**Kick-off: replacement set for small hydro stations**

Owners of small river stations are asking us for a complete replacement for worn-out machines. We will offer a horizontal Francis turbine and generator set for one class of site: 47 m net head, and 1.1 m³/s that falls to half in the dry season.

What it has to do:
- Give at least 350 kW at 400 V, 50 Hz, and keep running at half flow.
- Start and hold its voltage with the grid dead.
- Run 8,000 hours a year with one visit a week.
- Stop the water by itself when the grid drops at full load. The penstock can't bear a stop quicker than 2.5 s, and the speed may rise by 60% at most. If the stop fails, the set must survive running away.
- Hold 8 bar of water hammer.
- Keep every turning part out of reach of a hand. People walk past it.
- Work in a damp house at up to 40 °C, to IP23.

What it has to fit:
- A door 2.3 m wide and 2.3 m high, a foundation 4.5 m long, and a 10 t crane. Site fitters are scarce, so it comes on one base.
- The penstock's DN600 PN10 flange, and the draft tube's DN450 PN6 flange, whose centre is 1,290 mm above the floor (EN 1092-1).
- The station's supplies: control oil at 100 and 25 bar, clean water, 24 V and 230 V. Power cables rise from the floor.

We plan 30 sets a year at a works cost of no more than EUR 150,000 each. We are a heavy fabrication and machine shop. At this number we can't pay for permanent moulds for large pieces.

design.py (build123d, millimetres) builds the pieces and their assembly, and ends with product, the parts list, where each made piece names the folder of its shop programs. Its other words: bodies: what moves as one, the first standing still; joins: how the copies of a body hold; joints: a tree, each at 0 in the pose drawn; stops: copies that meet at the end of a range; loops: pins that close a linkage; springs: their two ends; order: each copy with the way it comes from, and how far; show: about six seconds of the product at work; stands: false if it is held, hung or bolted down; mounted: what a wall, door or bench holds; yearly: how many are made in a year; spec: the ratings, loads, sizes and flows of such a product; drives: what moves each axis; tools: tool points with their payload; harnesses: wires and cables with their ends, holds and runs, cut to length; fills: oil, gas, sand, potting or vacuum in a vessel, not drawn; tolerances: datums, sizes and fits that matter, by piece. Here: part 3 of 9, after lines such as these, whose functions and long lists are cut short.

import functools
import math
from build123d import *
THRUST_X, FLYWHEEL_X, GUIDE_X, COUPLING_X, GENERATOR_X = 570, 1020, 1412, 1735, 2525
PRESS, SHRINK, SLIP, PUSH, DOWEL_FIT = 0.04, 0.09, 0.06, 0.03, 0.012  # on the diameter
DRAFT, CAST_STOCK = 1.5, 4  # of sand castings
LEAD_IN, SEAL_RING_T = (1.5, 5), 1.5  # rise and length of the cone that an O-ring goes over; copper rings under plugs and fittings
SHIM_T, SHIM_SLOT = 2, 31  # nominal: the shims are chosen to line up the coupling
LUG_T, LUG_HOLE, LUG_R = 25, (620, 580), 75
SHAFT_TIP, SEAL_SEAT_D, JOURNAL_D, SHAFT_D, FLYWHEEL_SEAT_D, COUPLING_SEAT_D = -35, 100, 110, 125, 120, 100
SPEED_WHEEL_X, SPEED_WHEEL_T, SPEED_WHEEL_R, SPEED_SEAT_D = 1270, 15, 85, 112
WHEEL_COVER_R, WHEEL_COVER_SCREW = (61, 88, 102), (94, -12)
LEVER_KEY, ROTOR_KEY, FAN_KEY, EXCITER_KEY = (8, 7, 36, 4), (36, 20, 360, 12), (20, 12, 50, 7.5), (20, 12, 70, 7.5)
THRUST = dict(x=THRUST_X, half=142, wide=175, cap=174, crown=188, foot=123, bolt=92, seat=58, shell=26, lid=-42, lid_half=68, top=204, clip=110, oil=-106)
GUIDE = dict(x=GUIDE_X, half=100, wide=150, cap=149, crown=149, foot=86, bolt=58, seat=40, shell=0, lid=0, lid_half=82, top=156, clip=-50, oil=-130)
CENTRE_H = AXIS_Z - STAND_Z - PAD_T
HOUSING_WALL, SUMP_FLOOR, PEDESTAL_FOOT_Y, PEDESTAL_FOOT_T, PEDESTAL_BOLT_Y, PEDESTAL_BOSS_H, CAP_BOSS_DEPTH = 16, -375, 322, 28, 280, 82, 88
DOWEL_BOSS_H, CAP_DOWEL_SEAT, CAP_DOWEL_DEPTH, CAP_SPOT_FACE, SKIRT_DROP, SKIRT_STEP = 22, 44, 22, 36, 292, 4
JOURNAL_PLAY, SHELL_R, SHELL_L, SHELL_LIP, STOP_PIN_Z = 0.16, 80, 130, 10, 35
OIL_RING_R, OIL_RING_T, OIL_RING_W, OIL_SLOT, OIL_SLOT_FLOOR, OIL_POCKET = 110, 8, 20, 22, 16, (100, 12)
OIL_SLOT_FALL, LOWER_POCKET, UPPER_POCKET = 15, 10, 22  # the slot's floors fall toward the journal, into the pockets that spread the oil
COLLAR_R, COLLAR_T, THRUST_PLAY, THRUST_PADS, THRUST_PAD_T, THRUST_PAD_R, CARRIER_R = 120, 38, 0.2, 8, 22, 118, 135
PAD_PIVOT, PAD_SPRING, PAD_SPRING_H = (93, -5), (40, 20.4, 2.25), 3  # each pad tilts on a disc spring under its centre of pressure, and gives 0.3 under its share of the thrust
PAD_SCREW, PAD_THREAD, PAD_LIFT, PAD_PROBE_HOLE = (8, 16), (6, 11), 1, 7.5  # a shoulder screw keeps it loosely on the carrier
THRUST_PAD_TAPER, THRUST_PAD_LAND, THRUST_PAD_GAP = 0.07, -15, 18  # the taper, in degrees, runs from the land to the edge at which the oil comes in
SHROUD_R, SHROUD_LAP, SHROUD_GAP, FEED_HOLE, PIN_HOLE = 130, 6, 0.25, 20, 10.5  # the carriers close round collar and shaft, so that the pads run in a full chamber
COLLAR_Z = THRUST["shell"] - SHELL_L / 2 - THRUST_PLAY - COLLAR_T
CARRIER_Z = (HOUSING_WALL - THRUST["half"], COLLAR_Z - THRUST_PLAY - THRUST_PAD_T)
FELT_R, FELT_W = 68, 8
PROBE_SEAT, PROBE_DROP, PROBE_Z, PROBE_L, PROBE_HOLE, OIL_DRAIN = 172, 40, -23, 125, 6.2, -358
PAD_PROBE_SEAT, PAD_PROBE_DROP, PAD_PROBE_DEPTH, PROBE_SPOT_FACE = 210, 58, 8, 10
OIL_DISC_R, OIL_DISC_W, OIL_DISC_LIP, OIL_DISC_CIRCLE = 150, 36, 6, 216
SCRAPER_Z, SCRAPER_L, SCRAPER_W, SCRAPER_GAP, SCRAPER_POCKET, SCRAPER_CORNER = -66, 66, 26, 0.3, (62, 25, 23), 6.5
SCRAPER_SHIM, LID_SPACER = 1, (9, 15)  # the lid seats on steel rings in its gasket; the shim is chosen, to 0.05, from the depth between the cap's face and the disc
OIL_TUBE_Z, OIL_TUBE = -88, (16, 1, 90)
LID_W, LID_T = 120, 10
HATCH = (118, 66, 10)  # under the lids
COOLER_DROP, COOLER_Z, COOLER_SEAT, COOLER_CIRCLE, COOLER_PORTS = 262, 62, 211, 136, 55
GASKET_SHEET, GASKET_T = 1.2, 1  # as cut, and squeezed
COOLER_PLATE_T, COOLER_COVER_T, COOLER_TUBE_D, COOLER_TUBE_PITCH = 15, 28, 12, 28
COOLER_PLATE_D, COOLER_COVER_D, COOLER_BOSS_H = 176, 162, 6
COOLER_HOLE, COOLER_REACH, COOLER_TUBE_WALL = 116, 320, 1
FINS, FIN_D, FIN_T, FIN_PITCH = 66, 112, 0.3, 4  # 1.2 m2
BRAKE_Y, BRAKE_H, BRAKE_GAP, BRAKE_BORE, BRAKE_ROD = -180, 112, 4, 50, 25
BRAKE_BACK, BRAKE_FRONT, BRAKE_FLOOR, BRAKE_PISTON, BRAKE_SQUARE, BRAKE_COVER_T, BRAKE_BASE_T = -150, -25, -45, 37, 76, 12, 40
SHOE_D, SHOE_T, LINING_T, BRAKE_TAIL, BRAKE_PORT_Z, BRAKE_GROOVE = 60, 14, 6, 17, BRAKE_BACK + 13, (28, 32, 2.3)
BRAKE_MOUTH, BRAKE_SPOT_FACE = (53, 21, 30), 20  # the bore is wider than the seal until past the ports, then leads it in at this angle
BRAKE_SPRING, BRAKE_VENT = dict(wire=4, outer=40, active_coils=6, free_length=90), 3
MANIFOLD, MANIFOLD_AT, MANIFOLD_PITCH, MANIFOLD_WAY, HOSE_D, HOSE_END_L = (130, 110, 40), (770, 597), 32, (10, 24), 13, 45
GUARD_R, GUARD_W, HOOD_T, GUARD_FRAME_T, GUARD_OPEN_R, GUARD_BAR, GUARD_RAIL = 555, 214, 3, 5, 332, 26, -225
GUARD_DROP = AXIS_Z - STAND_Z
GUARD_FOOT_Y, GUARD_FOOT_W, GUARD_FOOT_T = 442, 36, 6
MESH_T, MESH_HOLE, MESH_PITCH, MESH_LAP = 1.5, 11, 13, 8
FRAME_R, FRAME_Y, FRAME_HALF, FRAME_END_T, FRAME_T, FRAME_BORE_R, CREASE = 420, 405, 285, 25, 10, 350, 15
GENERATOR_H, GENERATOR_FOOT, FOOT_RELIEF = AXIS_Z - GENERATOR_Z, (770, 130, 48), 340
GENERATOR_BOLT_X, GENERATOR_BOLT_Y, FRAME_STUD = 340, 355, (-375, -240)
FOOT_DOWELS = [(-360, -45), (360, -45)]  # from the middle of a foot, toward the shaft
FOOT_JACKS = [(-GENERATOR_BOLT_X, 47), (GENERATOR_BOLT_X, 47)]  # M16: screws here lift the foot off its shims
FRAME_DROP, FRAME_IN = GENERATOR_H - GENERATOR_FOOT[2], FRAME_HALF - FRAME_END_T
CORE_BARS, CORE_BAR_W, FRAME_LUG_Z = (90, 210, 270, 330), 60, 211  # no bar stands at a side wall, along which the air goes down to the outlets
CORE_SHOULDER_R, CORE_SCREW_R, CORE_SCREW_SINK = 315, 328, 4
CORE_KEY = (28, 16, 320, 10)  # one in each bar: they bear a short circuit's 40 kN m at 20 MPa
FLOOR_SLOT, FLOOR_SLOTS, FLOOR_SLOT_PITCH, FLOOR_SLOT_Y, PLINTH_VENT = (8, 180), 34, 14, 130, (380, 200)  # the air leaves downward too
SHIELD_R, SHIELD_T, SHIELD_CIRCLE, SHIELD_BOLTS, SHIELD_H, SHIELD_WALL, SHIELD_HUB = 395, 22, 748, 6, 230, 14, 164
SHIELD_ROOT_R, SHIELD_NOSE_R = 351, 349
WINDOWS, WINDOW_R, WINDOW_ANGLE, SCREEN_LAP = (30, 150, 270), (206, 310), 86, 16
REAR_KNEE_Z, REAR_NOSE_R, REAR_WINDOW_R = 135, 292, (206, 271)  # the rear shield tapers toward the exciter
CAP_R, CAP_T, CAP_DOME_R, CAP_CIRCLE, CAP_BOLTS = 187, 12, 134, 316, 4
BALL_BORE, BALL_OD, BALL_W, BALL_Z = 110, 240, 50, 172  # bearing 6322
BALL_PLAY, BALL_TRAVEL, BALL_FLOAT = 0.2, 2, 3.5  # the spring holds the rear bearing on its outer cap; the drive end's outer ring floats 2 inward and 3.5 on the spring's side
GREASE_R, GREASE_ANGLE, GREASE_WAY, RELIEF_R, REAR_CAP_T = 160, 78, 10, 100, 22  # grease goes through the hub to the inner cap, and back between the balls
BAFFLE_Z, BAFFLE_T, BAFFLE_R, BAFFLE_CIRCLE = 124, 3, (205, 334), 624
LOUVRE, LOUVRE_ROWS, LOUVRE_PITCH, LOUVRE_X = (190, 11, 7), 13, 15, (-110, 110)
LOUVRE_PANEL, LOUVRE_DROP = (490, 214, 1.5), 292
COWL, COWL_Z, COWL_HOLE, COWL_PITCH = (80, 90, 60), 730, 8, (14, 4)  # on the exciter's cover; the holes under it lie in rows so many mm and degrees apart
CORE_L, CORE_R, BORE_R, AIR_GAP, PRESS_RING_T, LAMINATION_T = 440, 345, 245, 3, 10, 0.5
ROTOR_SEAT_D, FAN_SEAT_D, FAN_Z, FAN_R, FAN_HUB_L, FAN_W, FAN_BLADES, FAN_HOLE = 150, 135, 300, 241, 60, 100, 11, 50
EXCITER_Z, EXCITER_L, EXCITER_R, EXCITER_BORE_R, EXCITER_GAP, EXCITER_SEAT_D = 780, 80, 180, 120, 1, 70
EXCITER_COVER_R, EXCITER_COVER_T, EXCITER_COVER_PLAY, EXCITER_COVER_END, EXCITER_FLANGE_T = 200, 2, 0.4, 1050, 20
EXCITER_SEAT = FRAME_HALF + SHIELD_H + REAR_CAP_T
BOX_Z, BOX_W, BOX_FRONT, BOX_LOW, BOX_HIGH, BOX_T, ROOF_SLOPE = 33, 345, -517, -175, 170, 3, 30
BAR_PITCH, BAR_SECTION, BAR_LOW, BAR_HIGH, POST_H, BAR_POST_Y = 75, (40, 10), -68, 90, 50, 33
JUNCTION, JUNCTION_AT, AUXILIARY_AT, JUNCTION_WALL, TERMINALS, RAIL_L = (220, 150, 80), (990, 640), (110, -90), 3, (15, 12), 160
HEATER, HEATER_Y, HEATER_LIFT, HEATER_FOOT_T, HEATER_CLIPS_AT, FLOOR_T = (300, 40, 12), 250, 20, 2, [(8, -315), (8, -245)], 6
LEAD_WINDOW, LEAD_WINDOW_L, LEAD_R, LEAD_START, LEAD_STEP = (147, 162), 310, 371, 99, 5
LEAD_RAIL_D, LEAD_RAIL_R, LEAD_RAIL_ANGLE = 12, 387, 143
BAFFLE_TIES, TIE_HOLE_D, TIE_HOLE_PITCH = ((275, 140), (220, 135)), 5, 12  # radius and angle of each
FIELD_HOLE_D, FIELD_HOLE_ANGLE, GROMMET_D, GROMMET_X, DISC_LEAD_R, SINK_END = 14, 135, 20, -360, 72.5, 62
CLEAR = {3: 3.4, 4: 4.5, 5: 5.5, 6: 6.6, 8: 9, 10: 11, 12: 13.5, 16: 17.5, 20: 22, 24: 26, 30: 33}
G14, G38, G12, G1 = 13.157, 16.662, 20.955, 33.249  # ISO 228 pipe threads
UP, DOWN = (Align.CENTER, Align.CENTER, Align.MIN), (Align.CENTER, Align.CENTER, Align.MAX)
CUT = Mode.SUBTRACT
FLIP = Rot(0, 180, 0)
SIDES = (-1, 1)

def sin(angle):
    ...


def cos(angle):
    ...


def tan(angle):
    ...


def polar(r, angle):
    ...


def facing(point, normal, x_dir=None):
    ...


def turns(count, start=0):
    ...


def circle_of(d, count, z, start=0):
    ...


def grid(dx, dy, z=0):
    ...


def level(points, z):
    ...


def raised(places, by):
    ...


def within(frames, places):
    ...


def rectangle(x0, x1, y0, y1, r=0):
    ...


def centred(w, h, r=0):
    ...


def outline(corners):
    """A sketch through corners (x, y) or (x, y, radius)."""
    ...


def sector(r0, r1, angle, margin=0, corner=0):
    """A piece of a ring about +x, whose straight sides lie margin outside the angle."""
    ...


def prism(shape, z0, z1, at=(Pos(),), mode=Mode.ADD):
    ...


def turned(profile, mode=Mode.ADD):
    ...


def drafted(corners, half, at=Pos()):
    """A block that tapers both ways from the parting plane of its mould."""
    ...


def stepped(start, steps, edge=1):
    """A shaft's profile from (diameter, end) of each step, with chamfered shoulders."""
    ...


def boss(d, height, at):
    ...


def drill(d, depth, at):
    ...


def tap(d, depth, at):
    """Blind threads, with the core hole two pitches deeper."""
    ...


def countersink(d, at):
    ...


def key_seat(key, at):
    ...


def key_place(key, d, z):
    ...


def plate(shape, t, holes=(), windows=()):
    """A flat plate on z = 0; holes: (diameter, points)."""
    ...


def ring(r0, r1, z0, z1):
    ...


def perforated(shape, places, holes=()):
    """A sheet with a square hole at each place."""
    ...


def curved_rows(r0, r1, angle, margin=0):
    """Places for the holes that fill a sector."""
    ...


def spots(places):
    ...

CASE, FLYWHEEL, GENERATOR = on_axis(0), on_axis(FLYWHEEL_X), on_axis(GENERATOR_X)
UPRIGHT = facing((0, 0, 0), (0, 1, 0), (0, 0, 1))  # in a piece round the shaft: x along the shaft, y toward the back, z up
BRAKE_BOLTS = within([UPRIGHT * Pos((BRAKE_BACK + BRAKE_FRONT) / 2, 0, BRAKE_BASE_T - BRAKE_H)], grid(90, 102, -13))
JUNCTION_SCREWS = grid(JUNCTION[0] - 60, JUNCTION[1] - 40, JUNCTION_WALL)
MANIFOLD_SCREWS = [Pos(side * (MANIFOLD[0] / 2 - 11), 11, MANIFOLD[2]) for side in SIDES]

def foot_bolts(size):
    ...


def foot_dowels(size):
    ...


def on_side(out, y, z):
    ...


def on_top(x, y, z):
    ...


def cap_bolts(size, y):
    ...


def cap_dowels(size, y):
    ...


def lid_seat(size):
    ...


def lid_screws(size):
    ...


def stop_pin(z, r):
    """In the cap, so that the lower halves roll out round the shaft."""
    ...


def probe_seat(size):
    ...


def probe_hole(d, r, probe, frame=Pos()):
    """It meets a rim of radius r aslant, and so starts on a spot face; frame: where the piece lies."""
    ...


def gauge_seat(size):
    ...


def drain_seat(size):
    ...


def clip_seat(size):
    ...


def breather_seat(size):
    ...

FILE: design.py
def felt_seats(size):
    return [side * (size["half"] - HOUSING_WALL / 2) for side in SIDES]


COOLER = on_side(-COOLER_SEAT, -COOLER_DROP, COOLER_Z)
COOLER_SCREWS = circle_of(COOLER_CIRCLE, 6, 0)
HAIRPINS = [Pos(k * COOLER_TUBE_PITCH, 0) for k in (-1, 0, 1)]
COOLER_TUBES = spots(within(HAIRPINS, [Pos(0, side * COOLER_PORTS / 2) for side in SIDES]))
FILLER = facing((*polar(THRUST["crown"] + 2, 130), 68), (*polar(1, 130), 0))
GUIDE_FILLER = on_side(-GUIDE["wide"] - 10, -66, 0)
THRUST_PAD_TURNS = turns(THRUST_PADS, 180 / THRUST_PADS)
CARRIER_PIN_Z = CARRIER_Z[0] + 11
PAD_PROBE = on_side(PAD_PROBE_SEAT, -PAD_PROBE_DROP, COLLAR_Z - THRUST_PLAY - PAD_PROBE_DEPTH)
PICKUP = facing((0, -SPEED_WHEEL_R - 2, SPEED_WHEEL_X + SPEED_WHEEL_T / 2 - GUIDE_X), (0, 1, 0), (0, 0, 1))
PICKUP_LUG = (-36, -16)
WHEEL_COVER_Z = (SPEED_WHEEL_X - GUIDE_X - 8, -GUIDE["half"] - 8)
WHEEL_COVER_SCREWS = [Pos(side * WHEEL_COVER_SCREW[0], WHEEL_COVER_SCREW[1], WHEEL_COVER_Z[0]) * FLIP for side in SIDES]
SCRAPER_SCREWS = [Pos(z - THRUST["lid"], 0) for z in (OIL_TUBE_Z, OIL_TUBE_Z + 18)]
SCRAPER_FLOOR = OIL_DISC_R + 8
OIL_POCKETS = [on_top(side * (JOURNAL_D / 2 - 3), 0, 0) for side in SIDES]


def joint_flange(size, y0, y1):
    prism(centred(2 * size["half"] + 16, 2 * size["wide"] + 56, 30), y0, y1, [UPRIGHT])


def bridges(size):
    """Two for the shells and a third for the thrust carrier: their ends, and the radius of the seat."""
    seats = [(*sorted(size["shell"] + side * z for z in (OIL_SLOT / 2 + 3, SHELL_L / 2 - SHELL_LIP)), SHELL_R) for side in SIDES]
    return seats + [(CARRIER_Z[0], CARRIER_Z[1] - 4, CARRIER_R)] * (size is THRUST)


def bearing_seats(size, y0, y1, room):
    """The bridges, then the bores that pedestal and cap get together."""
    inner = size["wide"] - HOUSING_WALL
    with BuildPart(mode=Mode.PRIVATE) as hollow:
        add(room)
        for z0, z1, r in bridges(size):
            prism(rectangle(-inner, inner, y0, y1), z0, z1, mode=CUT)
            boss(2 * r, z1 - z0, [Pos(0, 0, z0)])
    add(hollow.part, mode=CUT)
    drill(JOURNAL_D + 2, 2 * size["half"] + 20, [Pos(0, 0, size["half"] + 10)])
    drill(2 * FELT_R, FELT_W, [Pos(0, 0, z + FELT_W / 2) for z in felt_seats(size)])


def pedestal(size):
    half, wide, sole = size["half"], size["wide"], PEDESTAL_FOOT_T - CENTRE_H
    feet = [on_top(y, PEDESTAL_BOSS_H - CENTRE_H, x - size["x"]) for x, y in foot_bolts(size)]
    dowels = [on_top(y, sole + DOWEL_BOSS_H, 0) for _, y in foot_dowels(size)]
    probes = [probe_seat(size)] + [PAD_PROBE] * (size is THRUST)
    flank = [(wide, 0, 0), (wide, sole + 52, 70), (PEDESTAL_FOOT_Y - 22, sole - 12, 0)]
    skirt = [(wide, -SKIRT_DROP), (wide + SKIRT_STEP, -SKIRT_DROP - 2 * SKIRT_STEP), (wide + SKIRT_STEP, sole)]
    under = [(wide - HOUSING_WALL, SUMP_FLOOR - HOUSING_WALL, 20), (wide + 30, -CENTRE_H, 0)]
    with BuildPart(mode=Mode.PRIVATE) as sump:
        prism(rectangle(HOUSING_WALL - wide, wide - HOUSING_WALL, SUMP_FLOOR, 20, 6), HOUSING_WALL - half, half - HOUSING_WALL)
    with BuildPart() as part:
        prism(flank + [(PEDESTAL_FOOT_Y - 22, -CENTRE_H - 30), (22 - PEDESTAL_FOOT_Y, -CENTRE_H - 30)] + [(-x, y, r) for x, y, r in flank[::-1]], -half, half)
        fillet([edge for edge in part.edges() if abs(edge.center().Z) > half - 1 and sole - 10 < edge.center().Y < -1], 14)
        split(bisect_by=Plane.XZ.offset(CENTRE_H), keep=Keep.BOTTOM)
        prism(centred(2 * size["foot"] + 76, 2 * PEDESTAL_FOOT_Y, 12), -CENTRE_H, sole, [UPRIGHT])
        prism(skirt + [(-x, y) for x, y in skirt[::-1]], 15 - half, half - 15)
        boss(66, -PEDESTAL_BOSS_H, feet)
        boss(36, -30, dowels)
        joint_flange(size, -24, 0)
        with Locations(*cap_bolts(size, 0)):
            add(bolt_boss(-CAP_BOSS_DEPTH))
        boss(44, -20, [drain_seat(size)])
        boss(30, -30, [probe_seat(size)])
        if size is THRUST:
            boss(190, -60, [COOLER])
        else:
            boss(50, -20, [GUIDE_FILLER])
            prism(rectangle(-20, 40, -20, 20, 8), *PICKUP_LUG, [PICKUP])
        prism(under + [(-x, y, r) for x, y, r in under[::-1]], HOUSING_WALL + 4 - half, half - HOUSING_WALL - 4, mode=CUT)
        bearing_seats(size, -CARRIER_R - 15 if size is THRUST else -SHELL_R - 35, 30, sump.part)
        drill(CLEAR[24], PEDESTAL_BOSS_H, feet)
        drill(16, PEDESTAL_FOOT_T + DOWEL_BOSS_H, dowels)
        tap(16, 36, cap_bolts(size, 0))
        drill(10, CAP_DOWEL_DEPTH + 2, cap_dowels(size, 0))
        drill(24, 30, raised(probes, 30))
        tap(G14, 15, probes)
        drill(8.5, 108, probes)
        tap(6, 10, [clip_seat(size)])
        drill(10, HOUSING_WALL + 6, within([gauge_seat(size)], [Pos(0, side * 38) for side in SIDES]))
        drill(G12, HOUSING_WALL + 14, [drain_seat(size)])
        if size is THRUST:
            drill(12, 20, [on_top(0, 2 - CARRIER_R, CARRIER_PIN_Z)])  # drains the carrier's catch groove
            drill(COOLER_HOLE, 62, [COOLER])
            tap(8, 18, within([COOLER], COOLER_SCREWS))
        else:
            drill(G12, HOUSING_WALL + 12, [GUIDE_FILLER])
            drill(18, 40, [PICKUP])
            tap(6, 12, raised(WHEEL_COVER_SCREWS, WHEEL_COVER_Z[0] - WHEEL_COVER_Z[1]))
    return part.part


def bolt_boss(height):
    with BuildPart(mode=Mode.PRIVATE) as part:
        turned([(0, 0), (29, 0), (29, height, 10), (0, height)])
    return part.part


def bearing_cap(size):
    half, r = size["half"], size["cap"]
    with BuildPart(mode=Mode.PRIVATE) as room:
        Cylinder(r - HOUSING_WALL, 2 * (half - HOUSING_WALL))
    with BuildPart() as cap:
        brow = [(size["crown"], size["lid"] + size["lid_half"], 200)] * (size is THRUST)
        turned([(0, -half), (size["crown"], -half, 24), *brow, (r, half, 20), (0, half)])
        split(bisect_by=Plane.XZ, keep=Keep.BOTTOM)
        joint_flange(size, 0, 22)
        with Locations(*cap_bolts(size, 0)):
            add(bolt_boss(size["seat"]))
        boss(26, -30, cap_dowels(size, CAP_DOWEL_SEAT))
        prism(centred(2 * size["lid_half"] - 6, LID_W - 6, 10), -70, 0, [lid_seat(size)])
        if size is THRUST:
            boss(56, -22, [FILLER])
        boss(34, -20, [breather_seat(size)])
        bearing_seats(size, -30, r, room.part)
        prism(centred(*HATCH), SHELL_R + 22 - size["top"], 0, [lid_seat(size)], CUT)
        drill(CLEAR[16], size["seat"], cap_bolts(size, size["seat"]))
        drill(10, CAP_DOWEL_SEAT, cap_dowels(size, CAP_DOWEL_SEAT))
        drill(10, 26, [stop_pin(size["shell"] + STOP_PIN_Z, SHELL_R - 2)] + [stop_pin(CARRIER_PIN_Z, CARRIER_R - 2)] * (size is THRUST))
        drill(CAP_SPOT_FACE, 60, cap_bolts(size, size["seat"] + 60))
        drill(28, 60, cap_dowels(size, CAP_DOWEL_SEAT + 60))
        tap(8, 14, within([lid_seat(size)], lid_screws(size)))
        tap(G12, 14, [breather_seat(size)])
        drill(11, (size["crown"] - r) / 2 + HOUSING_WALL + 10, [breather_seat(size)])
        if size is THRUST:
            tap(G12, 18, [FILLER])
            drill(12, size["crown"] + 4 - SHELL_R, [FILLER])  # thermometer well
    return cap.part


def make_thrust_pedestal():
    return pedestal(THRUST)


def make_guide_pedestal():
    return pedestal(GUIDE)


def make_thrust_cap():
    return bearing_cap(THRUST)


def make_guide_cap():
    return bearing_cap(GUIDE)


def bearing_lid(size):
    with BuildPart() as lid:
        prism(centred(2 * size["lid_half"], LID_W, 8), 0, LID_T)
        countersink(8, raised(lid_screws(size), LID_T))
        if size is THRUST:
            drill(12, LID_T, [Pos(0, 0, LID_T)])
            countersink(6, raised(SCRAPER_SCREWS, LID_T))
    return lid.part


def lid_gasket(size):
    return plate(centred(2 * size["lid_half"] - 6, LID_W - 6, 10), GASKET_SHEET, [(LID_SPACER[1] + 1 if size is THRUST else CLEAR[8], spots(lid_screws(size)))], [centred(*HATCH)])


def make_thrust_lid_gasket():
    return lid_gasket(THRUST)


def make_guide_lid_gasket():
    return lid_gasket(GUIDE)


def make_thrust_lid():
    return bearing_lid(THRUST)


def make_guide_lid():
    return bearing_lid(GUIDE)


def shell_ring():
    """Bronze back, lined with white metal in the bore and on the ends."""
    end, seat, bore = SHELL_L / 2, SHELL_L / 2 - SHELL_LIP + SLIP / 2, JOURNAL_D / 2
    half = [(bore, end - 2), (bore + 2, end), (SHELL_R + 10, end), (SHELL_R + 10, seat), (SHELL_R, seat)]
    with BuildPart(mode=Mode.PRIVATE) as shell:
        turned(half + [(r, -z) for r, z in half[::-1]])
    return shell.part


def half_shell(keep, depth):
    add(shell_ring())
    with BuildSketch(mode=Mode.PRIVATE) as pocket:
        SlotOverall(*OIL_POCKET)
    prism(pocket.sketch, -depth, depth, OIL_POCKETS, CUT)
    split(bisect_by=Plane.XZ, keep=keep)


def make_lower_shell():
    with BuildPart() as shell:
        half_shell(Keep.TOP, LOWER_POCKET)
        probe_hole(PROBE_HOLE, SHELL_R, on_side(PROBE_SEAT, -PROBE_DROP, PROBE_Z))
    return shell.part


def make_upper_shell():
    with BuildPart() as shell:
        half_shell(Keep.BOTTOM, UPPER_POCKET)
        gate = [(SHELL_R / 2, OIL_SLOT_FLOOR - SHELL_R / 2 * tan(OIL_SLOT_FALL)), (SHELL_R + 12, OIL_SLOT_FLOOR + 12 * tan(OIL_SLOT_FALL)), (SHELL_R + 12, SHELL_R + 12)]
        prism(gate + [(-x, y) for x, y in gate[::-1]], -OIL_SLOT / 2, OIL_SLOT / 2, mode=CUT)  # the oil ring rides on the journal here
        drill(PIN_HOLE, 14, [stop_pin(STOP_PIN_Z, SHELL_R - 12)])
    return shell.part


def make_oil_ring():
    return ring(OIL_RING_R, OIL_RING_R + OIL_RING_T, -OIL_RING_W / 2, OIL_RING_W / 2)


def make_oil_scraper():  # its toe skims the oil disc; from the pocket a tube leads between two pads to the middle of their chamber
    half, top, sole, (length, height, depth) = SCRAPER_W / 2, THRUST["top"] + GASKET_T - SCRAPER_SHIM, OIL_DISC_R + SCRAPER_GAP, SCRAPER_POCKET
    toe = math.sqrt(sole**2 - SCRAPER_W**2)
    with BuildPart() as scraper:
        prism([(-SCRAPER_W, toe - 1), (half, toe - 1), (half, top), (-half, top), (-half, SCRAPER_FLOOR - 3, 11), (-SCRAPER_W, toe + 0.5)], SCRAPER_Z - SCRAPER_L / 2, SCRAPER_Z + SCRAPER_L / 2)
        drill(2 * sole, THRUST["half"], [Pos()])
        prism(centred(length, height, SCRAPER_CORNER), -depth, half, [on_side(-half, SCRAPER_FLOOR + height / 2, SCRAPER_Z)], CUT)
        drill(OIL_TUBE[0], 18, [on_top(0, sole + 16, OIL_TUBE_Z)])
        drill(13, 12, raised([lid_seat(THRUST)], GASKET_T))  # clears the eye bolt
        tap(6, 12, within([lid_seat(THRUST)], raised(SCRAPER_SCREWS, GASKET_T - SCRAPER_SHIM)))
    return scraper.part


def make_scraper_shim():
    return plate(Pos(SCRAPER_Z - THRUST["lid"], 0) * outline(centred(SCRAPER_L, SCRAPER_W)), SCRAPER_SHIM, [(CLEAR[6], spots(SCRAPER_SCREWS)), (13, [(0, 0)])])


def make_oil_tube():
    d, wall, length = OIL_TUBE
    return ring(d / 2 - wall, d / 2, 0, length)


def half_carrier(keep, pads):
    """A groove in its bore catches the oil that creeps along the shaft."""
    (back, face), bore, inside, lip = CARRIER_Z, JOURNAL_D / 2 + SHROUD_GAP, COLLAR_R + SHROUD_GAP, COLLAR_Z + SHROUD_LAP
    screws = [turn * Pos(*PAD_PIVOT, back) * FLIP for turn in pads]
    kerb = [(inside, face + 10), (THRUST_PAD_R + 0.4, face + 10), (THRUST_PAD_R + 0.4, face)]  # keeps the pads from turning
    turned([(bore, back), (CARRIER_R, back), (CARRIER_R, face), (SHROUD_R, face), (SHROUD_R, lip), (inside, lip), *kerb, (bore, face)])
    turned(rectangle(CARRIER_R - 1, CARRIER_R, back, back + 11), CUT)  # clears the corner of its seat
    turned(rectangle(0, bore + 6, CARRIER_PIN_Z - 6, CARRIER_PIN_Z + 6), CUT)
    split(bisect_by=Plane.XZ, keep=keep)
    drill(PAD_SCREW[0] + 0.2, face - back, screws)
    drill(15, face - back + PAD_LIFT - PAD_SCREW[1], screws)


def make_pad_carrier():  # the upper half: the chamber overflows round the oil tube
    with BuildPart() as carrier:
        half_carrier(Keep.BOTTOM, THRUST_PAD_TURNS[: THRUST_PADS // 2])
        drill(PIN_HOLE, 12, [on_top(0, CARRIER_R, CARRIER_PIN_Z)])
        drill(FEED_HOLE, 12, [on_top(0, SHROUD_R, OIL_TUBE_Z)])
    return carrier.part


def make_lower_pad_carrier():
    with BuildPart() as carrier:
        half_carrier(Keep.TOP, THRUST_PAD_TURNS[THRUST_PADS // 2 :])
        drill(PIN_HOLE, CARRIER_R, [on_top(0, 0, CARRIER_PIN_Z)])
        probe_hole(CLEAR[6], SHROUD_R, PAD_PROBE)
    return carrier.part

def make_thrust_pad():  # white metal on bronze; the collar draws a wedge of oil up its taper
    with BuildPart() as pad:
        prism(sector(JOURNAL_D / 2 + 9, THRUST_PAD_R, 360 / THRUST_PADS, -THRUST_PAD_GAP / 2, 4), PAD_SPRING_H, THRUST_PAD_T)
        boss(PAD_SPRING[1] - 0.4, PAD_SPRING_H - PAD_LIFT, [Pos(*PAD_PIVOT, PAD_LIFT)])
        split(bisect_by=Plane((0, THRUST_PAD_LAND, THRUST_PAD_T), z_dir=(0, sin(THRUST_PAD_TAPER), cos(THRUST_PAD_TAPER))), keep=Keep.BOTTOM)
        tap(PAD_THREAD[0], PAD_THREAD[1] + 1.5, [Pos(*PAD_PIVOT, PAD_LIFT) * FLIP])
        probe_hole(PAD_PROBE_HOLE, THRUST_PAD_R, PAD_PROBE, THRUST_PAD_TURNS[-1] * Pos(0, 0, CARRIER_Z[1]))  # any pad can take the probe
    return pad.part


def round_plate(d, t, holes):
    with BuildPart() as part:
        Cylinder(d / 2, t, align=UP)
        for hole, points in holes:
            drill(hole, t, level(points, t))
    return part.part


def cooler_chambers(depth):
    with BuildSketch(mode=Mode.PRIVATE) as slot:
        SlotCenterToCenter(2 * COOLER_TUBE_PITCH, 30)
    prism(slot.sketch, 0, depth, [Pos(0, side * COOLER_PORTS / 2) for side in SIDES], CUT)


def make_sump_gasket():
    return round_plate(COOLER_PLATE_D, GASKET_SHEET, [(CLEAR[8], spots(COOLER_SCREWS)), (COOLER_HOLE, [(0, 0)])])


def make_cooler_plate():
    return round_plate(COOLER_PLATE_D, COOLER_PLATE_T, [(CLEAR[8], spots(COOLER_SCREWS)), (COOLER_TUBE_D + 0.1, COOLER_TUBES)])


def make_cooler_gasket():
    with BuildPart() as gasket:
        add(round_plate(COOLER_COVER_D, GASKET_SHEET, [(CLEAR[8], spots(COOLER_SCREWS))]))
        cooler_chambers(GASKET_SHEET)
    return gasket.part


def cooler_cover_casting():
    with BuildPart(mode=Mode.PRIVATE) as casting:
        with BuildSketch(Plane.XY.offset(-CAST_STOCK)):
            Circle(COOLER_COVER_D / 2)
        extrude(amount=COOLER_COVER_T + CAST_STOCK, taper=DRAFT)
        with BuildSketch(Plane.XY.offset(COOLER_COVER_T)), GridLocations(0, COOLER_PORTS, 1, 2):
            Circle(21)
        extrude(amount=COOLER_BOSS_H + CAST_STOCK, taper=2 * DRAFT)
        fillet(casting.edges().filter_by(GeomType.CIRCLE).filter_by_position(Axis.Z, COOLER_COVER_T - 1, COOLER_COVER_T + 1), 3)
    return casting.part


def make_cooler_cover():
    ports = [Pos(0, side * COOLER_PORTS / 2, COOLER_COVER_T + COOLER_BOSS_H) for side in SIDES]
    with BuildPart() as cover:
        add(cooler_cover_casting())
        Cylinder(COOLER_COVER_D, COOLER_COVER_T + COOLER_BOSS_H, align=UP, mode=Mode.INTERSECT)
        cooler_chambers(12)
        drill(G12, COOLER_COVER_T, ports)  # G1/2, cooling water in and out
        drill(CLEAR[8], COOLER_COVER_T, raised(COOLER_SCREWS, COOLER_COVER_T))
        drill(15, 9, raised(COOLER_SCREWS, COOLER_COVER_T))
    return cover.part


def make_cooler_tube():
    r, reach = COOLER_PORTS / 2, -COOLER_REACH
    with BuildPart() as tube:
        with BuildLine() as path:
            Line((0, -r, COOLER_PLATE_T), (0, -r, reach))
            ThreePointArc((0, -r, reach), (0, 0, reach - r), (0, r, reach))
            Line((0, r, reach), (0, r, COOLER_PLATE_T))
        with BuildSketch(Plane((0, -r, COOLER_PLATE_T))):
            Circle(COOLER_TUBE_D / 2)
            Circle(COOLER_TUBE_D / 2 - COOLER_TUBE_WALL, mode=CUT)
        sweep(path=path.wire())
    return tube.part


def make_cooler_fins():  # a pack of plates, each with collars round the tubes
    height = (FINS - 1) * FIN_PITCH + FIN_T
    with BuildPart() as fins:
        boss(FIN_D, FIN_T, [Pos(0, 0, k * FIN_PITCH) for k in range(FINS)])
        boss(COOLER_TUBE_D + 2 * FIN_T, height, level(COOLER_TUBES, 0))
        drill(COOLER_TUBE_D, height, level(COOLER_TUBES, height))
    return fins.part


def make_speed_wheel_cover():  # keeps fingers from the teeth
    (bore, inside, outside), (front, seat) = WHEEL_COVER_R, WHEEL_COVER_Z
    with BuildPart() as cover:
        turned([(bore, front), (outside, front, 2), (outside, seat), (inside, seat), (inside, front + 4), (bore, front + 4)])
        drill(CLEAR[6], seat - front, WHEEL_COVER_SCREWS)
        drill(20, 20, [PICKUP])
    return cover.part


# Brakes: two single-acting cylinders pinch the flywheel's rim

BRAKE_SCREWS = [place * FLIP for place in grid(BRAKE_SQUARE - 20, BRAKE_SQUARE - 20, BRAKE_BACK)]
SHOE_Z = -BRAKE_GAP - LINING_T - SHOE_T
BRAKE_SEAL_Z = BRAKE_BACK + BRAKE_PISTON - 7
BRAKE_PORTS = [on_side(side * BRAKE_SQUARE / 2, 0, BRAKE_PORT_Z) for side in SIDES]  # G1/4: one takes the hose, the other the bleed plug


def brake_casting():
    half, base, sole, back, parting = BRAKE_SQUARE / 2, BRAKE_BASE_T - BRAKE_H, -BRAKE_H - CAST_STOCK, BRAKE_BACK - CAST_STOCK, Location(Plane.YZ)
    with BuildPart(mode=Mode.PRIVATE) as casting:
        foot = drafted([(sole, back), (base + 2, back), (base + 2, BRAKE_FRONT, 5), (sole, BRAKE_FRONT)], 66, parting)
        upright = drafted(rectangle(base - 10, half, back, BRAKE_BACK + 27), half, parting)
        rib = drafted(rectangle(base - 10, 0, BRAKE_BACK + 10, BRAKE_BACK + 70), 12, parting)
        barrel = turned([(0, BRAKE_BACK + 10), (34, BRAKE_BACK + 10), (34, BRAKE_FRONT - 3, 5), (0, BRAKE_FRONT)])
        fillet(new_edges(foot, upright, rib, barrel, combined=casting.part).filter_by_position(Axis.Z, BRAKE_BACK + 5, 0), 2.5)
    return casting.part


def make_brake_body():
    mouth, depth, slope = BRAKE_MOUTH
    with BuildPart() as body:
        add(brake_casting())
        prism(centred(2 * BRAKE_H, 2 * BRAKE_H), BRAKE_BACK, 0, mode=Mode.INTERSECT)
        drill(G14, BRAKE_SQUARE / 2, BRAKE_PORTS)
        drill(BRAKE_SPOT_FACE, SEAL_RING_T, BRAKE_PORTS)
        turned([(0, BRAKE_BACK), (mouth / 2, BRAKE_BACK), (mouth / 2, BRAKE_BACK + depth), (0, BRAKE_BACK + depth + mouth / 2 / tan(slope))], CUT)
        drill(BRAKE_BORE, BRAKE_FLOOR - BRAKE_BACK, [Pos(0, 0, BRAKE_FLOOR)])
        drill(BRAKE_ROD, -BRAKE_BACK, [Pos()])
        drill(BRAKE_VENT, BRAKE_SQUARE / 2, [on_side(BRAKE_SQUARE / 2, 0, BRAKE_FLOOR - 8)])  # the spring's room breathes here
        tap(8, 16, BRAKE_SCREWS)
        drill(CLEAR[12], BRAKE_BASE_T, BRAKE_BOLTS)
        drill(20, 16, raised(BRAKE_BOLTS, 16))
    return body.part


def make_brake_cover():
    inner, outer, depth = BRAKE_GROOVE
    with BuildPart() as cover:
        add(plate(centred(BRAKE_SQUARE, BRAKE_SQUARE, 6), BRAKE_COVER_T, [(CLEAR[8], spots(BRAKE_SCREWS))]))
        turned(rectangle(inner, outer, BRAKE_COVER_T - depth, BRAKE_COVER_T), CUT)
    return cover.part


def make_brake_piston():
    with BuildPart() as piston:
        turned(stepped(BRAKE_BACK, [(36, BRAKE_BACK + BRAKE_TAIL), (BRAKE_BORE - SLIP, BRAKE_BACK + BRAKE_PISTON), (BRAKE_ROD - SLIP, SHOE_Z), (16 + PRESS, SHOE_Z + SHOE_T - 1)]))
        turned(rectangle(BRAKE_BORE / 2 - 2.4, BRAKE_BORE, BRAKE_SEAL_Z - 2, BRAKE_SEAL_Z + 2), CUT)
    return piston.part


def make_brake_spring():
    r = BRAKE_SPRING["outer"] / 2
    return ring(r - BRAKE_SPRING["wire"], r, 0, BRAKE_FLOOR - BRAKE_BACK - BRAKE_PISTON)


def make_brake_shoe():
    return ring(8, SHOE_D / 2, 0, SHOE_T)


def make_brake_lining():
    return round_plate(SHOE_D, LINING_T, [])


# The plant's three oil lines (brake, open, shut) end at a manifold behind the bearing stand

MANIFOLD_GALLERIES = [facing((k * MANIFOLD_PITCH, -MANIFOLD[1] / 2, MANIFOLD[2] / 2 - 2), (0, -1, 0)) for k in (-1, 0, 1)]
MANIFOLD_INLETS = [Pos(k * MANIFOLD_PITCH, 5 - MANIFOLD_PITCH, MANIFOLD[2]) for k in (-1, 0, 1)]
MANIFOLD_OUTLETS = [Pos(k * MANIFOLD_PITCH, row * MANIFOLD_PITCH + 5, MANIFOLD[2]) for k, row in ((-1, 0), (-1, 1), (0, 0), (1, 0))]


def make_oil_manifold():
    with BuildPart() as block:
        add(plate(centred(*MANIFOLD[:2]), MANIFOLD[2], [(CLEAR[8], spots(MANIFOLD_SCREWS))]))
        tap(G38, 14, MANIFOLD_INLETS)
        drill(11.8, 60 + MANIFOLD_PITCH, MANIFOLD_GALLERIES[:1])
        drill(11.8, 63, MANIFOLD_GALLERIES[1:])
        tap(G14, 13, MANIFOLD_OUTLETS + MANIFOLD_GALLERIES)
        drill(*MANIFOLD_WAY, MANIFOLD_OUTLETS + MANIFOLD_INLETS)
    return block.part


# Flywheel guard

GUARD_IN = GUARD_R - HOOD_T
PANE = (GUARD_OPEN_R + GUARD_BAR, GUARD_IN - GUARD_BAR + 6)
ARCH_TURNS = turns(8, 22.5)[:4]
UPPER_PANE = (GUARD_RAIL + GUARD_BAR / 2, -GUARD_BAR / 2)
LOWER_PANE = (GUARD_BAR + 8 - GUARD_DROP, GUARD_RAIL - GUARD_BAR / 2)


def arch(outer, inner):
    with BuildSketch(mode=Mode.PRIVATE) as sketch:
        with BuildLine():
            for r in (outer, inner):
                CenterArc((0, 0), r, 0, 180)
            for side in SIDES:
                Polyline((side * outer, 0), (side * outer, -GUARD_DROP), (side * inner, -GUARD_DROP), (side * inner, 0))
        make_face()
    return sketch.sketch


def make_guard_hood():
    with BuildPart() as hood:
        prism(arch(GUARD_R, GUARD_IN), -GUARD_W / 2, GUARD_W / 2)
        drill(50, 10, [on_top(0, GUARD_R + 1, 0)])
    return hood.part


def make_guard_side():
    with BuildPart() as frame:
        prism(arch(GUARD_IN, GUARD_OPEN_R), 0, GUARD_FRAME_T)
        prism(sector(*PANE, 45, -GUARD_BAR / 2), 0, GUARD_FRAME_T, ARCH_TURNS, CUT)
        for pane in (UPPER_PANE, LOWER_PANE):
            prism(rectangle(*PANE, *pane), -GUARD_FRAME_T, GUARD_FRAME_T, [Pos(), FLIP], CUT)
    return frame.part


def make_arch_mesh():
    return perforated(sector(PANE[0] - MESH_LAP, PANE[1] + MESH_LAP, 45, MESH_LAP - GUARD_BAR / 2), curved_rows(*PANE, 45, -GUARD_BAR / 2))


def post_mesh(pane):
    w, h = PANE[1] - PANE[0], pane[1] - pane[0]
    return perforated(outline(centred(w + 2 * MESH_LAP, h + 2 * MESH_LAP)), GridLocations(MESH_PITCH, MESH_PITCH, round(w / MESH_PITCH), round(h / MESH_PITCH)).local_locations)


def make_upper_mesh():
    return post_mesh(UPPER_PANE)


def make_lower_mesh():
    return post_mesh(LOWER_PANE)


def make_guard_foot():
    return plate(centred(GUARD_FOOT_W, GUARD_IN - GUARD_OPEN_R), GUARD_FOOT_T, [(CLEAR[10], [(0, 0)])])


def make_guard_boss():
    return ring(12, 25, -36, 0)


# Generator frame: welded, then bored for core and shields and milled at the feet

SHIELDS = [GENERATOR * turn * Pos(0, 0, FRAME_HALF) for turn in (FLIP, Pos())]  # drive end, exciter end
SHIELD_HOLES = circle_of(SHIELD_CIRCLE, SHIELD_BOLTS, 0)
CAP_HOLES = circle_of(CAP_CIRCLE, CAP_BOLTS, 0)
FIELD_HOLE = circle_of(CAP_CIRCLE, 1, 0, FIELD_HOLE_ANGLE)  # the exciter's field leads pass beside the bearing
GREASE_FEED = Rot(0, 0, GREASE_ANGLE) * Pos(GREASE_R, 0)
GREASE_PORTS = [GREASE_FEED * Pos(0, 0, SHIELD_H + CAP_T), Pos(0, -RELIEF_R, SHIELD_H + CAP_T + 20)]  # nipple above, relief plug below, both clear of the coupling's hub
REAR_GREASE_PORTS = [turn * facing((CAP_R, 0, SHIELD_H + REAR_CAP_T / 2), (1, 0, 0)) for turn in turns(2, GREASE_ANGLE)]  # in the rim, outside the exciter's cover
GREASE_SLOT = GREASE_FEED * Pos(0, 0, SHIELD_HUB - 4) * outline(rectangle(BALL_OD / 2 - 18 - GREASE_R, GREASE_WAY / 2, -GREASE_WAY / 2, GREASE_WAY / 2, 4))
CORE_BAR_TURNS, CORE_SEAT = [Rot(0, 0, angle) for angle in CORE_BARS], -CORE_L / 2 - PRESS_RING_T
CORE_LEAD_IN = [(FRAME_IN - 30, CORE_R - 4), (FRAME_IN + 10, CORE_R + 6), (FRAME_IN + 10, CORE_R - 20), (FRAME_IN - 30, CORE_R - 20)]
CORE_SCREW = Pos(CORE_SCREW_R, 0, CORE_SCREW_SINK - FRAME_IN) * FLIP
CORE_KEY_AT = facing((CORE_R + CORE_KEY[3], 0, 0), (-1, 0, 0), (0, 0, 1))
CORE_NOTCH = rectangle(CORE_R + CORE_KEY[3] - CORE_KEY[1] - 0.5, FRAME_R, -CORE_KEY[0] / 2 - 0.05, CORE_KEY[0] / 2 + 0.05)
BAFFLE_SCREWS = circle_of(BAFFLE_CIRCLE, len(WINDOWS), 0, WINDOWS[0] + 60)
BAFFLE_HOLE = polar(BAFFLE_R[1] - 16, LEAD_RAIL_ANGLE)
SIDE_TOP = (FRAME_R - FRAME_T) * sin(CREASE)
FRAME_SIDES = [on_side(side * (FRAME_Y - FRAME_T), 0, 0) for side in SIDES]
LOUVRE_SEATS = [side * Pos(0, -LOUVRE_DROP, FRAME_T) for side in FRAME_SIDES]
LOUVRE_SCREWS = grid(LOUVRE_PANEL[0] - 30, LOUVRE_PANEL[1] - 40)
WINDOW_SEATS = [Rot(0, 0, angle) * Pos(0, 0, SHIELD_H) for angle in WINDOWS]
SPOKES = [Rot(0, 0, angle + 60) for angle in WINDOWS]
BARS = [BOX_Z + (k - 1.5) * BAR_PITCH for k in range(4)]  # U, V, W, N
POSTS = [(z, BAR_POST_Y) for z in BARS]
BOX_WALL = FRAME_SIDES[0] * Pos(0, 0, FRAME_T)
FRAME_EARTH = (BOX_Z + BAR_PITCH, BOX_LOW + 38)
PLATE_ANGLE, PLATE_SPAN, PLATE_Z, PLATE_L = 117, 19, -10, 190
HEATER_SCREWS = [Pos(side * (HEATER[0] / 2 + 20), 0) for side in SIDES]
AUXILIARY_HOLES = level([(-30, -52), (10, -52)], JUNCTION_WALL)  # for the leads of the heater and of the winding's probes


def make_frame_end():
    with BuildPart() as end:
        with BuildSketch():
            with BuildLine():
                crease = math.sqrt(FRAME_R**2 - FRAME_Y**2)
                ThreePointArc((FRAME_Y, crease), (0, FRAME_R), (-FRAME_Y, crease))
                Polyline((-FRAME_Y, crease), (-FRAME_Y, -FRAME_DROP), (FRAME_Y, -FRAME_DROP), (FRAME_Y, crease))
            make_face()
            Circle(FRAME_BORE_R, mode=CUT)
        extrude(amount=-FRAME_END_T)
        drill(16, FRAME_END_T, [*SHIELD_HOLES, Pos(*FRAME_STUD)])
    return end.part


def rolled(r0, r1, start, angle, z0, z1):
    with BuildPart() as sheet:
        revolve(Rot(0, 0, start) * (Plane.XZ * outline(rectangle(r0, r1, z0, z1))), Axis.Z, angle)
    return sheet.part


def make_frame_wrapper():
    sheet = rolled(FRAME_R - FRAME_T, FRAME_R, CREASE, 180 - 2 * CREASE, -FRAME_IN, FRAME_IN)
    window = rolled(CORE_R, 2 * FRAME_R, LEAD_WINDOW[0], LEAD_WINDOW[1] - LEAD_WINDOW[0], BOX_Z - LEAD_WINDOW_L / 2, BOX_Z + LEAD_WINDOW_L / 2)
    with BuildPart() as wrapper:
        add(sheet)
        add(window, mode=CUT)  # one window for all leads
    return wrapper.part


def frame_side(holes=()):
    outlets = [rectangle(x - 92, x + 92, -LOUVRE_DROP - 92, -LOUVRE_DROP + 96, 12) for x in LOUVRE_X]
    screws = [(x, y - LOUVRE_DROP) for x, y in spots(LOUVRE_SCREWS)]
    return plate(rectangle(-FRAME_IN, FRAME_IN, -FRAME_DROP, SIDE_TOP), FRAME_T, [(6, screws), *holes], outlets)


def make_frame_front():
    return frame_side([(10, POSTS), (12, [FRAME_EARTH])])


def make_frame_back():
    screws, leads = (spots(within([Pos(*AUXILIARY_AT)], places)) for places in (JUNCTION_SCREWS, AUXILIARY_HOLES))
    return frame_side([(6, screws + HEATER_CLIPS_AT), (GROMMET_D + 8, leads)])


def make_frame_floor():
    slots = [place * outline(centred(*FLOOR_SLOT, 3)) for place in GridLocations(FLOOR_SLOT_PITCH, 2 * FLOOR_SLOT_Y, FLOOR_SLOTS, 2).local_locations]
    return plate(centred(2 * FRAME_IN, 2 * (FRAME_Y - FRAME_T)), FLOOR_T, [(6, spots(within([Pos(0, HEATER_Y)], HEATER_SCREWS)))], slots)


def make_core_bar():  # the stator is pressed in over its lead-in and key, and screwed to its shoulder
    with BuildPart() as bar:
        prism(rectangle(CORE_SHOULDER_R, CORE_R + 45, -CORE_BAR_W / 2, CORE_BAR_W / 2), -FRAME_IN, FRAME_IN)
        drill(2 * CORE_R, FRAME_IN - CORE_SEAT, [Location((0, 0, FRAME_IN), 180)])
        prism(CORE_LEAD_IN, -CORE_BAR_W, CORE_BAR_W, [UPRIGHT], CUT)
        key_seat(CORE_KEY, CORE_KEY_AT)
        drill(CLEAR[10], FRAME_IN + CORE_SEAT - CORE_SCREW_SINK, [CORE_SCREW])
        drill(18, CORE_SCREW_SINK, raised([CORE_SCREW], CORE_SCREW_SINK))
    return bar.part


def make_lead_rail():  # the leads are tied to it
    return round_plate(LEAD_RAIL_D, 2 * FRAME_IN, [])


def make_generator_foot():
    length, width, t = GENERATOR_FOOT
    with BuildPart() as foot:
        prism(centred(length, width), 0, t)
        prism(centred(FOOT_RELIEF, width), 0, 12, mode=CUT)
        drill(CLEAR[30] + 2, t, [Pos(side * GENERATOR_BOLT_X, 0, t) for side in SIDES])
        drill(16, t, level(FOOT_DOWELS + FOOT_JACKS, t))
    return foot.part


def make_generator_shim():  # its slot passes bolt and jacking screw, so that it draws out sideways once the dowel is pulled
    length, width, _ = GENERATOR_FOOT
    slot = rectangle(GENERATOR_BOLT_X - SHIM_SLOT / 2, GENERATOR_BOLT_X + SHIM_SLOT / 2, -SHIM_SLOT / 2, width, 12)
    return plate(rectangle(FOOT_RELIEF / 2, length / 2, -width / 2, width / 2), SHIM_T, [(17, FOOT_DOWELS[1:])], [slot])


def make_frame_lug():
    return plate([(-48, 0), (48, 0), (48, 84, 47), (-48, 84, 47)], LUG_T, [(40, [(0, 40)])])


def make_generator_nameplate():
    return rolled(FRAME_R, FRAME_R + 0.8, PLATE_ANGLE - PLATE_SPAN / 2, PLATE_SPAN, -PLATE_L / 2, PLATE_L / 2)


def make_louvre_panel():
    (length, w, h), t = LOUVRE, LOUVRE_PANEL[2]
    slats = within([Pos(x, 0) for x in LOUVRE_X], GridLocations(0, LOUVRE_PITCH, 1, LOUVRE_ROWS).local_locations)
    with BuildPart(mode=Mode.PRIVATE) as hood:
        prism([(-w / 2, -t), (w / 2, -t), (w / 2, 0), (-w / 2, h)], -length / 2, length / 2, [Location(Plane.YZ)])
        prism([(-length / 2, -t), (length / 2, -t), (length / 2, 0), (length / 2 - h, h), (h - length / 2, h), (-length / 2, 0)], -w, w, [Location(Plane.XZ)], Mode.INTERSECT)
    with BuildPart() as panel:
        prism(centred(*LOUVRE_PANEL[:2]), 0, t)
        with Locations(*raised(slats, t)):
            add(hood.part)
        with Locations(*slats):
            add(hood.part, mode=CUT)
        drill(CLEAR[6], t, raised(LOUVRE_SCREWS, t))
    return panel.part


def screen_screws(window):
    return [Rot(0, 0, side * WINDOW_ANGLE / 2) * Pos(r, side * SCREEN_LAP / 2) for side in SIDES for r in (window[0] + 12, window[1] - 12)]


def shield(outside, inside, window, flutes=()):
    """outside, inside: the skins of the drum, from the flange to the face; window: the radii of the air inlets."""
    spigot, face, mouth = FRAME_BORE_R - SLIP, SHIELD_H - SHIELD_WALL, SHIELD_ROOT_R - SHIELD_WALL
    with BuildPart() as part:
        prism([(CAP_R - 16, SHIELD_HUB + 6), (SHIELD_NOSE_R, BAFFLE_Z + 6), (SHIELD_NOSE_R, SHIELD_H), (CAP_R - 16, SHIELD_H)], -7, 7, within(SPOKES, [Rot(90, 0, 0)]))  # ribs
        boss(30, SHIELD_H - BAFFLE_Z, raised(BAFFLE_SCREWS, BAFFLE_Z))
        turned([(0, 0), (mouth + 3, 0), *((r + 3, z + 2) for r, z, _ in inside), (0, face + 2)], Mode.INTERSECT)
        turned([(mouth, -8), (spigot - 1, -8), (spigot, -6), (spigot, 0), (SHIELD_R, 0), (SHIELD_R, SHIELD_T, 4), (SHIELD_ROOT_R, SHIELD_T, 6), *outside,
                (BALL_OD / 2, SHIELD_H), (BALL_OD / 2, SHIELD_HUB), (CAP_R - 12, SHIELD_HUB), (CAP_R - 8, face, 10), *inside[::-1]])
        if flutes:
            prism(sector(SHIELD_NOSE_R - SHIELD_WALL - 6, SHIELD_NOSE_R - 2, 28), SHIELD_T + 8, face + 1, flutes)
            prism(sector(SHIELD_NOSE_R - 6, SHIELD_R, 20, corner=10), SHIELD_T + 24, SHIELD_H, flutes, CUT)
        tap(8, 18, [place * FLIP for place in raised(BAFFLE_SCREWS, BAFFLE_Z)])
        prism(sector(*window, WINDOW_ANGLE, corner=12), -SHIELD_WALL - 4, 0, WINDOW_SEATS, CUT)
        drill(CLEAR[16], SHIELD_T, raised(SHIELD_HOLES, SHIELD_T))
        drill(CLEAR[12], SHIELD_H - SHIELD_HUB, raised(CAP_HOLES, SHIELD_H))
        drill(FIELD_HOLE_D, SHIELD_H - SHIELD_HUB, raised(FIELD_HOLE, SHIELD_H))
        drill(GREASE_WAY, SHIELD_H - SHIELD_HUB, raised([GREASE_FEED], SHIELD_H))
        drill(5, SHIELD_WALL, within(WINDOW_SEATS, screen_screws(window)))
    return part.part


def make_end_shield():
    return shield([(SHIELD_NOSE_R, SHIELD_H, 8)], [(SHIELD_NOSE_R - SHIELD_WALL, SHIELD_H - SHIELD_WALL, 8)], WINDOW_R, SPOKES)


def make_rear_shield():
    inside = [(SHIELD_NOSE_R - SHIELD_WALL + 1, REAR_KNEE_Z - 3, 10), (REAR_NOSE_R - 8, SHIELD_H - SHIELD_WALL, 8)]
    return shield([(SHIELD_NOSE_R + 1, REAR_KNEE_Z, 24), (REAR_NOSE_R, SHIELD_H, 8)], inside, REAR_WINDOW_R)


def make_air_baffle():  # it leads the air from the screens to the fan's eye
    with BuildPart() as baffle:
        turned(rectangle(*BAFFLE_R, 0, BAFFLE_T))
        prism(sector(BAFFLE_R[1] - 6, FRAME_R, 30), 0, BAFFLE_T, SPOKES, CUT)
        drill(CLEAR[8], BAFFLE_T, raised(BAFFLE_SCREWS, BAFFLE_T))
        drill(GROMMET_D, BAFFLE_T, level([BAFFLE_HOLE], BAFFLE_T))
        drill(TIE_HOLE_D, BAFFLE_T, [Rot(0, 0, angle) * Pos(r, side * TIE_HOLE_PITCH / 2, BAFFLE_T) for r, angle in BAFFLE_TIES for side in SIDES])
    return baffle.part


def screen(window):
    shape = sector(window[0] - SCREEN_LAP, window[1] + SCREEN_LAP, WINDOW_ANGLE, SCREEN_LAP, 12)
    return perforated(shape, curved_rows(*window, WINDOW_ANGLE), [(CLEAR[5], spots(screen_screws(window)))])


def make_air_screen():
    return screen(WINDOW_R)


def make_rear_screen():
    return screen(REAR_WINDOW_R)


def outer_cap(play, t):
    spigot, lip, top, crown, bore = BALL_OD / 2 - SLIP, BALL_Z + BALL_W + play, SHIELD_H + t, SHIELD_H + CAP_T + 20, 53
    turned([(bore, crown), (bore, crown - 16), (spigot - 10, crown - 16, 6), (spigot - 10, lip), (spigot, lip), (spigot, SHIELD_H), (CAP_R, SHIELD_H), (CAP_R, top, 3), (CAP_DOME_R, top), (CAP_DOME_R, crown, (crown - top) * 0.4)])
    drill(CLEAR[12], t, raised(CAP_HOLES, top))


def make_outer_bearing_cap():
    with BuildPart() as cap:
        outer_cap(BALL_FLOAT, CAP_T)
        drill(G14, 18, GREASE_PORTS)
    return cap.part


def make_rear_bearing_cap():
    with BuildPart() as cap:
        outer_cap(0, REAR_CAP_T)
        drill(FIELD_HOLE_D, REAR_CAP_T, raised(FIELD_HOLE, SHIELD_H + REAR_CAP_T))
        tap(G14, 13, REAR_GREASE_PORTS)
        drill(GREASE_WAY - 2, REAR_CAP_T / 2, [GREASE_FEED * Pos(0, 0, SHIELD_H) * FLIP])
        drill(GREASE_WAY - 1, CAP_R - GREASE_R + 6, REAR_GREASE_PORTS[:1])
        drill(GREASE_WAY - 1, CAP_R - RELIEF_R, REAR_GREASE_PORTS[1:])
    return cap.part


def grease_channel():
    with BuildPart(mode=Mode.PRIVATE) as channel:
        extrude(GREASE_SLOT, BALL_W, dir=(0, 0, 1), taper=-DRAFT)
        fillet(channel.edges().group_by(Axis.Z)[0], 2)
    return channel.part


def inner_cap(play):
    spigot, lip, back, bore = BALL_OD / 2 - SLIP, BALL_Z - play, SHIELD_HUB - 16, 65.5
    with BuildPart() as cap:
        turned([(bore, back), (CAP_R - 14, back), (CAP_R - 14, SHIELD_HUB), (spigot, SHIELD_HUB), (spigot, lip), (spigot - 10, lip), (spigot - 10, SHIELD_HUB - 4), (bore, SHIELD_HUB - 4)])
        drill(12, 16, raised(CAP_HOLES, SHIELD_HUB))
        drill(FIELD_HOLE_D, 16, raised(FIELD_HOLE, SHIELD_HUB))
        add(grease_channel(), mode=CUT)
    return cap.part


def make_inner_bearing_cap():
    return inner_cap(BALL_PLAY)


def make_front_inner_cap():  # its short lip leaves the floating bearing to the wave spring
    return inner_cap(BALL_TRAVEL)


# Stator, rotor and exciter

ROTOR_KEY_AT = key_place(ROTOR_KEY, ROTOR_SEAT_D, 0)
FAN_KEYS_AT = [key_place(FAN_KEY, FAN_SEAT_D, side * (FAN_Z + FAN_HUB_L / 2)) for side in SIDES]
EXCITER_KEY_AT = key_place(EXCITER_KEY, EXCITER_SEAT_D, EXCITER_Z)
RADIAL = Location(Plane.YZ)  # a coil's axis along a pole
COVER_SCREWS = [turn * facing((EXCITER_COVER_R, 0, EXCITER_SEAT + EXCITER_FLANGE_T / 2), (1, 0, 0)) for turn in turns(4, 45)]
COWL_HOLES = [Rot(0, 0, j * COWL_PITCH[1]) * on_side(-EXCITER_COVER_R, 0, COWL_Z + i * COWL_PITCH[0]) for i in range(-2, 3) for j in range(-2, 3)]
